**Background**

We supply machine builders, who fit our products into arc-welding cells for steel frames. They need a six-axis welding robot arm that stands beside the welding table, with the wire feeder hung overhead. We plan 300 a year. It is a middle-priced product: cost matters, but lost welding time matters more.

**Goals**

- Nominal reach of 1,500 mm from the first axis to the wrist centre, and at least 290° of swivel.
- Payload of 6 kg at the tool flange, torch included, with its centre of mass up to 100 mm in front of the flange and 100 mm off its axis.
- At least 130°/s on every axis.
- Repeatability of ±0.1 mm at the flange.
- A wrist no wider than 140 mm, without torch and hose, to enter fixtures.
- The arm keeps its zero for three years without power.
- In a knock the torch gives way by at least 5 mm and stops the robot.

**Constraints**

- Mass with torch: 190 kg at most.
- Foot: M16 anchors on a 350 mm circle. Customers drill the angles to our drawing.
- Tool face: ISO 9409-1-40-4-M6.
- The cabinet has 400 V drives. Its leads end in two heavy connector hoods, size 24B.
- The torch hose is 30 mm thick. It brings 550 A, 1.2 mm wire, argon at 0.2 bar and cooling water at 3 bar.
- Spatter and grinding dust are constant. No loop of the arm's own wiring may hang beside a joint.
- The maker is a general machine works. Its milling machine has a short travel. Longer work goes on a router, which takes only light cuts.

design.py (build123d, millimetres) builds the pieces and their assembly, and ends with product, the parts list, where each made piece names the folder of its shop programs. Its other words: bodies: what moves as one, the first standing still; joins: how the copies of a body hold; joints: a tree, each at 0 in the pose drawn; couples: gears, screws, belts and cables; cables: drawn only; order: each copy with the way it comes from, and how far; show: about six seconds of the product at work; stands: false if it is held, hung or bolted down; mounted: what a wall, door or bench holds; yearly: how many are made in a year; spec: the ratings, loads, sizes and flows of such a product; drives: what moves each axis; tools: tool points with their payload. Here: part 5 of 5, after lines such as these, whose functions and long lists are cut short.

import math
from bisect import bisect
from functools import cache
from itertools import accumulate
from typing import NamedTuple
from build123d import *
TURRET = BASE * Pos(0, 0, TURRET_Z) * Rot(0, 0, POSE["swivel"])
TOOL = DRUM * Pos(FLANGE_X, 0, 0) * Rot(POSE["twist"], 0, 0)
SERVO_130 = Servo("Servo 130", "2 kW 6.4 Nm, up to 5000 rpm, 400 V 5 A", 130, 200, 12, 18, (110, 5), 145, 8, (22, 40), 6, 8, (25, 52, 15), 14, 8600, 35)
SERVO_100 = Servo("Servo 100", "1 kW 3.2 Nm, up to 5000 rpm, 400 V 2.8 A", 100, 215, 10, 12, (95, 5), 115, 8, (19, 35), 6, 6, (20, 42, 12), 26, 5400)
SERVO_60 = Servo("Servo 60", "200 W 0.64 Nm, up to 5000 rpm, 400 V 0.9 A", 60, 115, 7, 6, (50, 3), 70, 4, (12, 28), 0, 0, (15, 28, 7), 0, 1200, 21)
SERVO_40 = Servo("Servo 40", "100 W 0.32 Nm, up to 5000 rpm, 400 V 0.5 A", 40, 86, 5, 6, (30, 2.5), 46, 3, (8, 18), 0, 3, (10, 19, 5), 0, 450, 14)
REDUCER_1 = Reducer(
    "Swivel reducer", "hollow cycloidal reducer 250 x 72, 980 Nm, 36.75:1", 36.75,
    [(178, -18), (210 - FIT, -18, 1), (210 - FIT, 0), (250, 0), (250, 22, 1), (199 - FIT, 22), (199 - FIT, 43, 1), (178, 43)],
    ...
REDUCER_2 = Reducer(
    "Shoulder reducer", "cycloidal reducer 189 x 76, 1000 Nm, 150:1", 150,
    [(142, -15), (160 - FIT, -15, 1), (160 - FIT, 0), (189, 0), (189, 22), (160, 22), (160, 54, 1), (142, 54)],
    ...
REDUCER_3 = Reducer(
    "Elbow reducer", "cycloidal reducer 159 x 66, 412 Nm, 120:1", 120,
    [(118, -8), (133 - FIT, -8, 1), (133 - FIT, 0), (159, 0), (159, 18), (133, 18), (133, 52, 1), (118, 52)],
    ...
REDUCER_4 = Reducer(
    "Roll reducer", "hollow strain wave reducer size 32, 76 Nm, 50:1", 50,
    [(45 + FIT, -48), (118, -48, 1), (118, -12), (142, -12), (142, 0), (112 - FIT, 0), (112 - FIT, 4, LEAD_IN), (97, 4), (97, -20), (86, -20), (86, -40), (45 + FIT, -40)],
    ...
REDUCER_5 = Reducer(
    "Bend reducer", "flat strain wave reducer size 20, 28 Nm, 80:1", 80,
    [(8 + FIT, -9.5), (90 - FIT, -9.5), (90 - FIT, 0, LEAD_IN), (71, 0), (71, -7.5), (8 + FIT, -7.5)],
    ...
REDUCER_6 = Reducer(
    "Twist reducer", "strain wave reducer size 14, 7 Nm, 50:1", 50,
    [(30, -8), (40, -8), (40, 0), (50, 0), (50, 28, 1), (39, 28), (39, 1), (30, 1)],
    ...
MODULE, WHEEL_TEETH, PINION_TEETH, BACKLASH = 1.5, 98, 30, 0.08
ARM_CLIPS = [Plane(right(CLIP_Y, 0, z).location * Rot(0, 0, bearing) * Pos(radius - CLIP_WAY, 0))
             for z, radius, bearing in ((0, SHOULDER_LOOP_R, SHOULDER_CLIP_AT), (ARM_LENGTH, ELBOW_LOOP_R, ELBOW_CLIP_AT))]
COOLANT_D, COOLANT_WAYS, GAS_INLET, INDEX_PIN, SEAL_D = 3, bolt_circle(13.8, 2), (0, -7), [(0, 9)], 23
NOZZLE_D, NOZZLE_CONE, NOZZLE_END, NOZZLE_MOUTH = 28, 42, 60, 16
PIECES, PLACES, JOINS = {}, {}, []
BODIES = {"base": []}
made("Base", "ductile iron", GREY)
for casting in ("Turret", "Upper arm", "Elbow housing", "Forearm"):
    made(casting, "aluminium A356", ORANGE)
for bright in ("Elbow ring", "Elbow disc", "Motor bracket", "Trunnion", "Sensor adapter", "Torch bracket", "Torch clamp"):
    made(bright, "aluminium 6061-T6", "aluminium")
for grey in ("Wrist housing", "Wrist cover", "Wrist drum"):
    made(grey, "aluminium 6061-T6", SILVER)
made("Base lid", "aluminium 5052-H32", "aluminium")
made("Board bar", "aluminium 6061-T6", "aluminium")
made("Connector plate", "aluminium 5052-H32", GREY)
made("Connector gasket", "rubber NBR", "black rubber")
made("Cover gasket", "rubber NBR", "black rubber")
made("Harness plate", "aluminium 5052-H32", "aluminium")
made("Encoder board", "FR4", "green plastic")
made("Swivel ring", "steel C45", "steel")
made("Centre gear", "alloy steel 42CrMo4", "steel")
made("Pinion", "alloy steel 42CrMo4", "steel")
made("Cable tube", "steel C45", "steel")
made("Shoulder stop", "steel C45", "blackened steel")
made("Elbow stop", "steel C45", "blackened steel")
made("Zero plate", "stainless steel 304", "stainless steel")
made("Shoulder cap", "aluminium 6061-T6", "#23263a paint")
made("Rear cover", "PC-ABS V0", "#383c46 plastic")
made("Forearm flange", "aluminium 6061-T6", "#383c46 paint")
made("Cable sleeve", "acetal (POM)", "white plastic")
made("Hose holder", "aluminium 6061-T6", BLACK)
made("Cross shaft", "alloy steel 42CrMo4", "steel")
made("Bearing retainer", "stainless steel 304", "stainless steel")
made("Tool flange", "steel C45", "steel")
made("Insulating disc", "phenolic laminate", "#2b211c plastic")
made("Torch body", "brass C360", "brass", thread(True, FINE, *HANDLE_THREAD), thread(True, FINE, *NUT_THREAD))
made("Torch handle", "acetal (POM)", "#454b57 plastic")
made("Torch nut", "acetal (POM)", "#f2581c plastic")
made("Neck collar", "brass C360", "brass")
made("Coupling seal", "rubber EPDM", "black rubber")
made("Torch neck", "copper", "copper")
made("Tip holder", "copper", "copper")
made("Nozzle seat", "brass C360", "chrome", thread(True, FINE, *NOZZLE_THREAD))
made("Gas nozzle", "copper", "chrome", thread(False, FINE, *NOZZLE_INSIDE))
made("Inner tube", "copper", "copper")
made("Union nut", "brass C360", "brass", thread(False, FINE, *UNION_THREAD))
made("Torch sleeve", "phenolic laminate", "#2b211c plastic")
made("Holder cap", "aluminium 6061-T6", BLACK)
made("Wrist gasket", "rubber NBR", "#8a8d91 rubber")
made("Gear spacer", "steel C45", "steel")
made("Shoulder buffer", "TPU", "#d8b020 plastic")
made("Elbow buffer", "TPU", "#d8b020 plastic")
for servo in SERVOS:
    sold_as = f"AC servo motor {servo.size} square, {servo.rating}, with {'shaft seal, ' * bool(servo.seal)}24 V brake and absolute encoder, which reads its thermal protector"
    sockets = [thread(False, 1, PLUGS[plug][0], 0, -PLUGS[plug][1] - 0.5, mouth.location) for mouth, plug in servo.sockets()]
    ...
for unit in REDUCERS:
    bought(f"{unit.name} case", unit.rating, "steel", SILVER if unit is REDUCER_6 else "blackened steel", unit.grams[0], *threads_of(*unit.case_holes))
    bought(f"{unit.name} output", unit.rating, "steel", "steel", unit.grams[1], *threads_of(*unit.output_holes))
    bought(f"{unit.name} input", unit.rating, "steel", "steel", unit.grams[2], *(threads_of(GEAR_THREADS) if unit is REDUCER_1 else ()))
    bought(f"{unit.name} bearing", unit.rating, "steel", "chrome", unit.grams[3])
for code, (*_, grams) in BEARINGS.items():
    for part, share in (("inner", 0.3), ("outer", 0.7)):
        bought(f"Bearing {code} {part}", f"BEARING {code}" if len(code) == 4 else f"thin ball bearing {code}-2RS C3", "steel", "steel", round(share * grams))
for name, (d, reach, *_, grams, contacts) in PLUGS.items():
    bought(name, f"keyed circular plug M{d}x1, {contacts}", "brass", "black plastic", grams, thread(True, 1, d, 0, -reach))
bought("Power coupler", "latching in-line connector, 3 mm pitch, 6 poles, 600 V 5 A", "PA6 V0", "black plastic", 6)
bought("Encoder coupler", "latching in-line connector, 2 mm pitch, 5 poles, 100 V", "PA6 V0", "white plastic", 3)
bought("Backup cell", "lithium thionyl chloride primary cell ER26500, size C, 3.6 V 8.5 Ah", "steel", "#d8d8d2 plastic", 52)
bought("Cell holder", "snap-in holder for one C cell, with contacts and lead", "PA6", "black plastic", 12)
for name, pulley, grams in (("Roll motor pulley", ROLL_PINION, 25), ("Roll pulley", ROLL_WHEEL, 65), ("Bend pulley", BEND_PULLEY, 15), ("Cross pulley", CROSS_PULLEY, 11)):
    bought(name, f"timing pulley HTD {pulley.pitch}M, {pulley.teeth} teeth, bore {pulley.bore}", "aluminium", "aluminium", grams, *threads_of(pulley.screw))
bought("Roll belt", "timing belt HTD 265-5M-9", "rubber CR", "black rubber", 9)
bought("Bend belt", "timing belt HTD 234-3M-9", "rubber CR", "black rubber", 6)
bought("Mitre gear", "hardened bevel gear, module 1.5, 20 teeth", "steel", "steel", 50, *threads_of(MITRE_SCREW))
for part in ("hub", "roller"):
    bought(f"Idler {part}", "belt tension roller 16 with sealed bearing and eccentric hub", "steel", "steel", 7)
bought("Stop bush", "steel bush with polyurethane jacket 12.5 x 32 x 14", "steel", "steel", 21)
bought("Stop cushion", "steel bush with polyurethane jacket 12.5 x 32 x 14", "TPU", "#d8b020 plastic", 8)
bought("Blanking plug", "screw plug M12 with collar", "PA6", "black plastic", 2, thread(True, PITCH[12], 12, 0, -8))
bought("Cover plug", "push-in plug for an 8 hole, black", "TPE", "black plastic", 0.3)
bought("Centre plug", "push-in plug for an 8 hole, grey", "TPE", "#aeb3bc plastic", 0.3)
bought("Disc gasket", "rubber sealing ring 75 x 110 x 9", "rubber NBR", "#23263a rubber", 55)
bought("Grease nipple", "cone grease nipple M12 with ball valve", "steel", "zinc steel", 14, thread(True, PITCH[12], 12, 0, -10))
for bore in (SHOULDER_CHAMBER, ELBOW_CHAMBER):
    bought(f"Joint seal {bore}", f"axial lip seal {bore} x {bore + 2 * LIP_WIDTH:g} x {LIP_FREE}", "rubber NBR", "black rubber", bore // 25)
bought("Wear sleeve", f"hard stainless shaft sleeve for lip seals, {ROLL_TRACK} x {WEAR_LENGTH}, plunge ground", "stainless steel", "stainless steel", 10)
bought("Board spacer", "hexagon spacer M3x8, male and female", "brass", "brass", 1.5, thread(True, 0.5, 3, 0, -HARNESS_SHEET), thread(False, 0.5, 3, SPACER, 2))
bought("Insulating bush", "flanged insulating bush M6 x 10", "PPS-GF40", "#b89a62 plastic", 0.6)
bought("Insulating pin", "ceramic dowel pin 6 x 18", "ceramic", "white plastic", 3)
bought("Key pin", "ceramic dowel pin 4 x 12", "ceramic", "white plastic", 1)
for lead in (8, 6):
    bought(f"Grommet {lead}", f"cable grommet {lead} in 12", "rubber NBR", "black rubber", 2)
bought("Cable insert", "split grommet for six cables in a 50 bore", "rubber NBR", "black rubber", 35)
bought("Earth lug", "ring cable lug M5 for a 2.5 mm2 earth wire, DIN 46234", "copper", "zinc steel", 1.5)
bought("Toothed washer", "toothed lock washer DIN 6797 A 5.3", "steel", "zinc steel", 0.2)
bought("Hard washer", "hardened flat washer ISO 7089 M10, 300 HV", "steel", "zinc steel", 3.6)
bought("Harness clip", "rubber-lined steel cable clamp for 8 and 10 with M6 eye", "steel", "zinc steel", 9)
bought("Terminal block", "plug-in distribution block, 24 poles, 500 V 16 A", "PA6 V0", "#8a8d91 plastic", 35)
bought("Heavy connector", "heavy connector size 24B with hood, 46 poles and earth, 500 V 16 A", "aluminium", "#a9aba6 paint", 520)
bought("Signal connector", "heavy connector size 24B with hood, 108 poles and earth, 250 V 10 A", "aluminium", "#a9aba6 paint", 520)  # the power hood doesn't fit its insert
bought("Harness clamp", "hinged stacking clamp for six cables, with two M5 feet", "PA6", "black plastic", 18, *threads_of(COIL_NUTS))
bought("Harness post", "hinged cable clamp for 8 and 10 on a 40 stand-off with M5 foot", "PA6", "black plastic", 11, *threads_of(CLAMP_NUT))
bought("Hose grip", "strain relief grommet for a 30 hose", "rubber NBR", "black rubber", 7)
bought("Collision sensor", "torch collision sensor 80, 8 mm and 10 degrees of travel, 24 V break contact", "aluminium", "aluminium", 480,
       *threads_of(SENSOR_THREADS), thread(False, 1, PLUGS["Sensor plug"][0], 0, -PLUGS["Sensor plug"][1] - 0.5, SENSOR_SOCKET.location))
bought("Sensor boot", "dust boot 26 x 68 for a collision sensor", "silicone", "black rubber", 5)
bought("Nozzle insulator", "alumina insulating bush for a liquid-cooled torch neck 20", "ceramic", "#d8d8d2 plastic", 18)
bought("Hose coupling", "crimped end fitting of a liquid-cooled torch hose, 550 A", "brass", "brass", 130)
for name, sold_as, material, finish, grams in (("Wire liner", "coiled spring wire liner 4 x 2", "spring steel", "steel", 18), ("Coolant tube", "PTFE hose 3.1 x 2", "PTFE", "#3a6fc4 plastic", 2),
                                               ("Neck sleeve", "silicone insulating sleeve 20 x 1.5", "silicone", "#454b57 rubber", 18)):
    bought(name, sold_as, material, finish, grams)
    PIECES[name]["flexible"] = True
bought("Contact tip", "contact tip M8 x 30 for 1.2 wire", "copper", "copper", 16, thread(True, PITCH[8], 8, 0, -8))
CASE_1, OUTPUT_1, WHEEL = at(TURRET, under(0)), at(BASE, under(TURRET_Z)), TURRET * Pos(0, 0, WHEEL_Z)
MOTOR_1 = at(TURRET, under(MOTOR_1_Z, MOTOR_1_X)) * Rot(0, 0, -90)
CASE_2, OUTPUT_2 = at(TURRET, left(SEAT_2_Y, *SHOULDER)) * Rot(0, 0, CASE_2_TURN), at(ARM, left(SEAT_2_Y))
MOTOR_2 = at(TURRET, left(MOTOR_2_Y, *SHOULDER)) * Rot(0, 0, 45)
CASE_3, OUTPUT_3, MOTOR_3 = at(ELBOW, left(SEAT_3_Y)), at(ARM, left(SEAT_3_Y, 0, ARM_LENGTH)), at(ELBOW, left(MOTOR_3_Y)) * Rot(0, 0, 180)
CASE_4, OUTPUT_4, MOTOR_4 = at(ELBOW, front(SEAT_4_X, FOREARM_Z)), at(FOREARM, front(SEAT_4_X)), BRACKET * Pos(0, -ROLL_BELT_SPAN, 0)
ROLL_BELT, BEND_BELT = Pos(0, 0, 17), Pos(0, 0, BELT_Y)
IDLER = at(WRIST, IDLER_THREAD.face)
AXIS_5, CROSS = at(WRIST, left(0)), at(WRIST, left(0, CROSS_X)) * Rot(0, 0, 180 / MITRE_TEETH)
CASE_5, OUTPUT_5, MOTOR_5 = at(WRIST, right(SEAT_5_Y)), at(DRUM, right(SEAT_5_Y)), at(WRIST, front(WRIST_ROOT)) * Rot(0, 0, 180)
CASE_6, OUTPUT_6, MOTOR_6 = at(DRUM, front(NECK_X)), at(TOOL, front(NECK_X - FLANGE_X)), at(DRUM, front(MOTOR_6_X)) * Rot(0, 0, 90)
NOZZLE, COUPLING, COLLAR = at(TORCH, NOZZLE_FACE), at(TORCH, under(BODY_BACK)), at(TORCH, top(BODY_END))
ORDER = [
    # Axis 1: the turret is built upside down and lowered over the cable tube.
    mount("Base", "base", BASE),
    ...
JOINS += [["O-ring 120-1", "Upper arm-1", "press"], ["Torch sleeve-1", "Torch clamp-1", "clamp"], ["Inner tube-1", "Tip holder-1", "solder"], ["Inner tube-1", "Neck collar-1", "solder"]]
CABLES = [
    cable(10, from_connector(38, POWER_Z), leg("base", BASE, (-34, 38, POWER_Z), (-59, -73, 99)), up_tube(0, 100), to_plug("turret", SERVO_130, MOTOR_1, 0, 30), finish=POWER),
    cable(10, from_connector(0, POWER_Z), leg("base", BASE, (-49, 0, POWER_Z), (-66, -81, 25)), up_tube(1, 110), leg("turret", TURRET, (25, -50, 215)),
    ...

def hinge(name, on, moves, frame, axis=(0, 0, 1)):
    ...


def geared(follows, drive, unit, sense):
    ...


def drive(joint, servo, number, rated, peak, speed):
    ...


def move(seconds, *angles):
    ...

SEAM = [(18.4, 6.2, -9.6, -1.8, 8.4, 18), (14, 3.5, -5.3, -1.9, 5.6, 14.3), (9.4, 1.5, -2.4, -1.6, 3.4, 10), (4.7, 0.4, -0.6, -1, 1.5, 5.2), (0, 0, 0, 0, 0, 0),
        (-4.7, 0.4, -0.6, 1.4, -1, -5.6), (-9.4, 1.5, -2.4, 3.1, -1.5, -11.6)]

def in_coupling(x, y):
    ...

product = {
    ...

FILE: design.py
    "pieces": PIECES,
    "bodies": BODIES,
    "joins": JOINS,
    "joints": [
        hinge("swivel", "base", "turret", TURRET),
        hinge("shoulder", "turret", "upper arm", CASE_2),
        hinge("elbow", "upper arm", "elbow housing", CASE_3),
        hinge("roll", "elbow housing", "forearm", CASE_4),
        hinge("bend", "forearm", "drum", AXIS_5),
        hinge("twist", "drum", "tool", CASE_6),
        hinge("centre gear", "turret", "centre gear", WHEEL),
        hinge("swivel rotor", "turret", "swivel rotor", MOTOR_1, (0, 0, -1)),
        hinge("shoulder rotor", "turret", "shoulder rotor", MOTOR_2),
        hinge("elbow rotor", "elbow housing", "elbow rotor", MOTOR_3),
        hinge("roll input", "elbow housing", "roll input", CASE_4),
        hinge("roll rotor", "elbow housing", "roll rotor", MOTOR_4),
        hinge("bend input", "forearm", "bend input", AXIS_5 * BEND_BELT),
        hinge("cross shaft", "forearm", "cross shaft", CROSS),
        hinge("idler", "forearm", "idler", IDLER),
        hinge("bend rotor", "forearm", "bend rotor", MOTOR_5),
        hinge("twist rotor", "drum", "twist rotor", MOTOR_6),
    ],
    "couples": [
        geared("centre gear", "swivel", REDUCER_1, 1),
        {"follows": "swivel rotor", "drive": "centre gear", "ratio": -WHEEL_TEETH / PINION_TEETH, "between": ["Pinion-1", "Centre gear-1"]},
        geared("shoulder rotor", "shoulder", REDUCER_2, 1),
        geared("elbow rotor", "elbow", REDUCER_3, -1),
        geared("roll input", "roll", REDUCER_4, -1),
        {"follows": "roll rotor", "drive": "roll input", "between": ["Roll motor pulley-1", "Roll pulley-1"], "belt": "Roll belt-1"},
        geared("bend input", "bend", REDUCER_5, -1),
        {"follows": "cross shaft", "drive": "bend input", "between": ["Cross pulley-1", "Bend pulley-1"], "belt": "Bend belt-1"},
        # The idler runs on the belt's back; "crossed" gives its sense of turning
        {"follows": "idler", "drive": "bend input", "between": ["Idler roller-1", "Bend pulley-1"], "belt": "Bend belt-1", "crossed": True},
        {"follows": "bend rotor", "drive": "cross shaft", "ratio": 1, "between": ["Mitre gear-2", "Mitre gear-1"]},
        geared("twist rotor", "twist", REDUCER_6, -1),
    ],
    # Motor torque times ratio, at 80 to 85% (cycloidal) or 70% (strain wave); on axes 5 and 6 the reducer's rating is the limit.
    "drives": [
        drive("swivel", SERVO_130, 1, 610, 1830, 163),
        drive("shoulder", SERVO_130, 2, 810, 2400, 149),
        drive("elbow", SERVO_100, 1, 320, 960, 223),
        drive("roll", SERVO_60, 1, 44, 130, 169),
        drive("bend", SERVO_60, 2, 28, 57, 270),
        drive("twist", SERVO_40, 1, 7, 26, 398),
    ],
    "tools": [{"on": "Tool flange-1", "at": list(TOOL.position), "payload_kg": 6}],
    "cables": CABLES,
    "order": ORDER,
    "show": [
        move(1.2, 35, -40, -15, 40, -112, -60),
        move(1.2, 18.4, 2.4, -11.9, 0, 14.1, 15.2),
        move(0.4, *SEAM[0]),
        *(move(0.45, *angles) | {"steady": True} for angles in SEAM[1:]),
        move(0.5, -9.4, -2.5, -4.5, 5.1, 4.5, -14.2),
    ],
    "stands": False,
    "mounted": ["Base-1"],
    "spec": {
        "grams": 168000,
        "mates": [["Tool flange-1", "PCD 40"], ["Base-1", "PCD 350"]],
        "flows": [
            {"of": "water", "bar": 3, "in": in_coupling(*COOLANT_WAYS[0]), "out": in_coupling(*COOLANT_WAYS[1]), "bore": 1.8},
            {"of": "argon", "bar": 0.2, "in": in_coupling(*GAS_INLET), "out": list((NOZZLE * Pos(6, 0, NOZZLE_END - 3)).position), "bore": 1.8},
        ],
    },
}
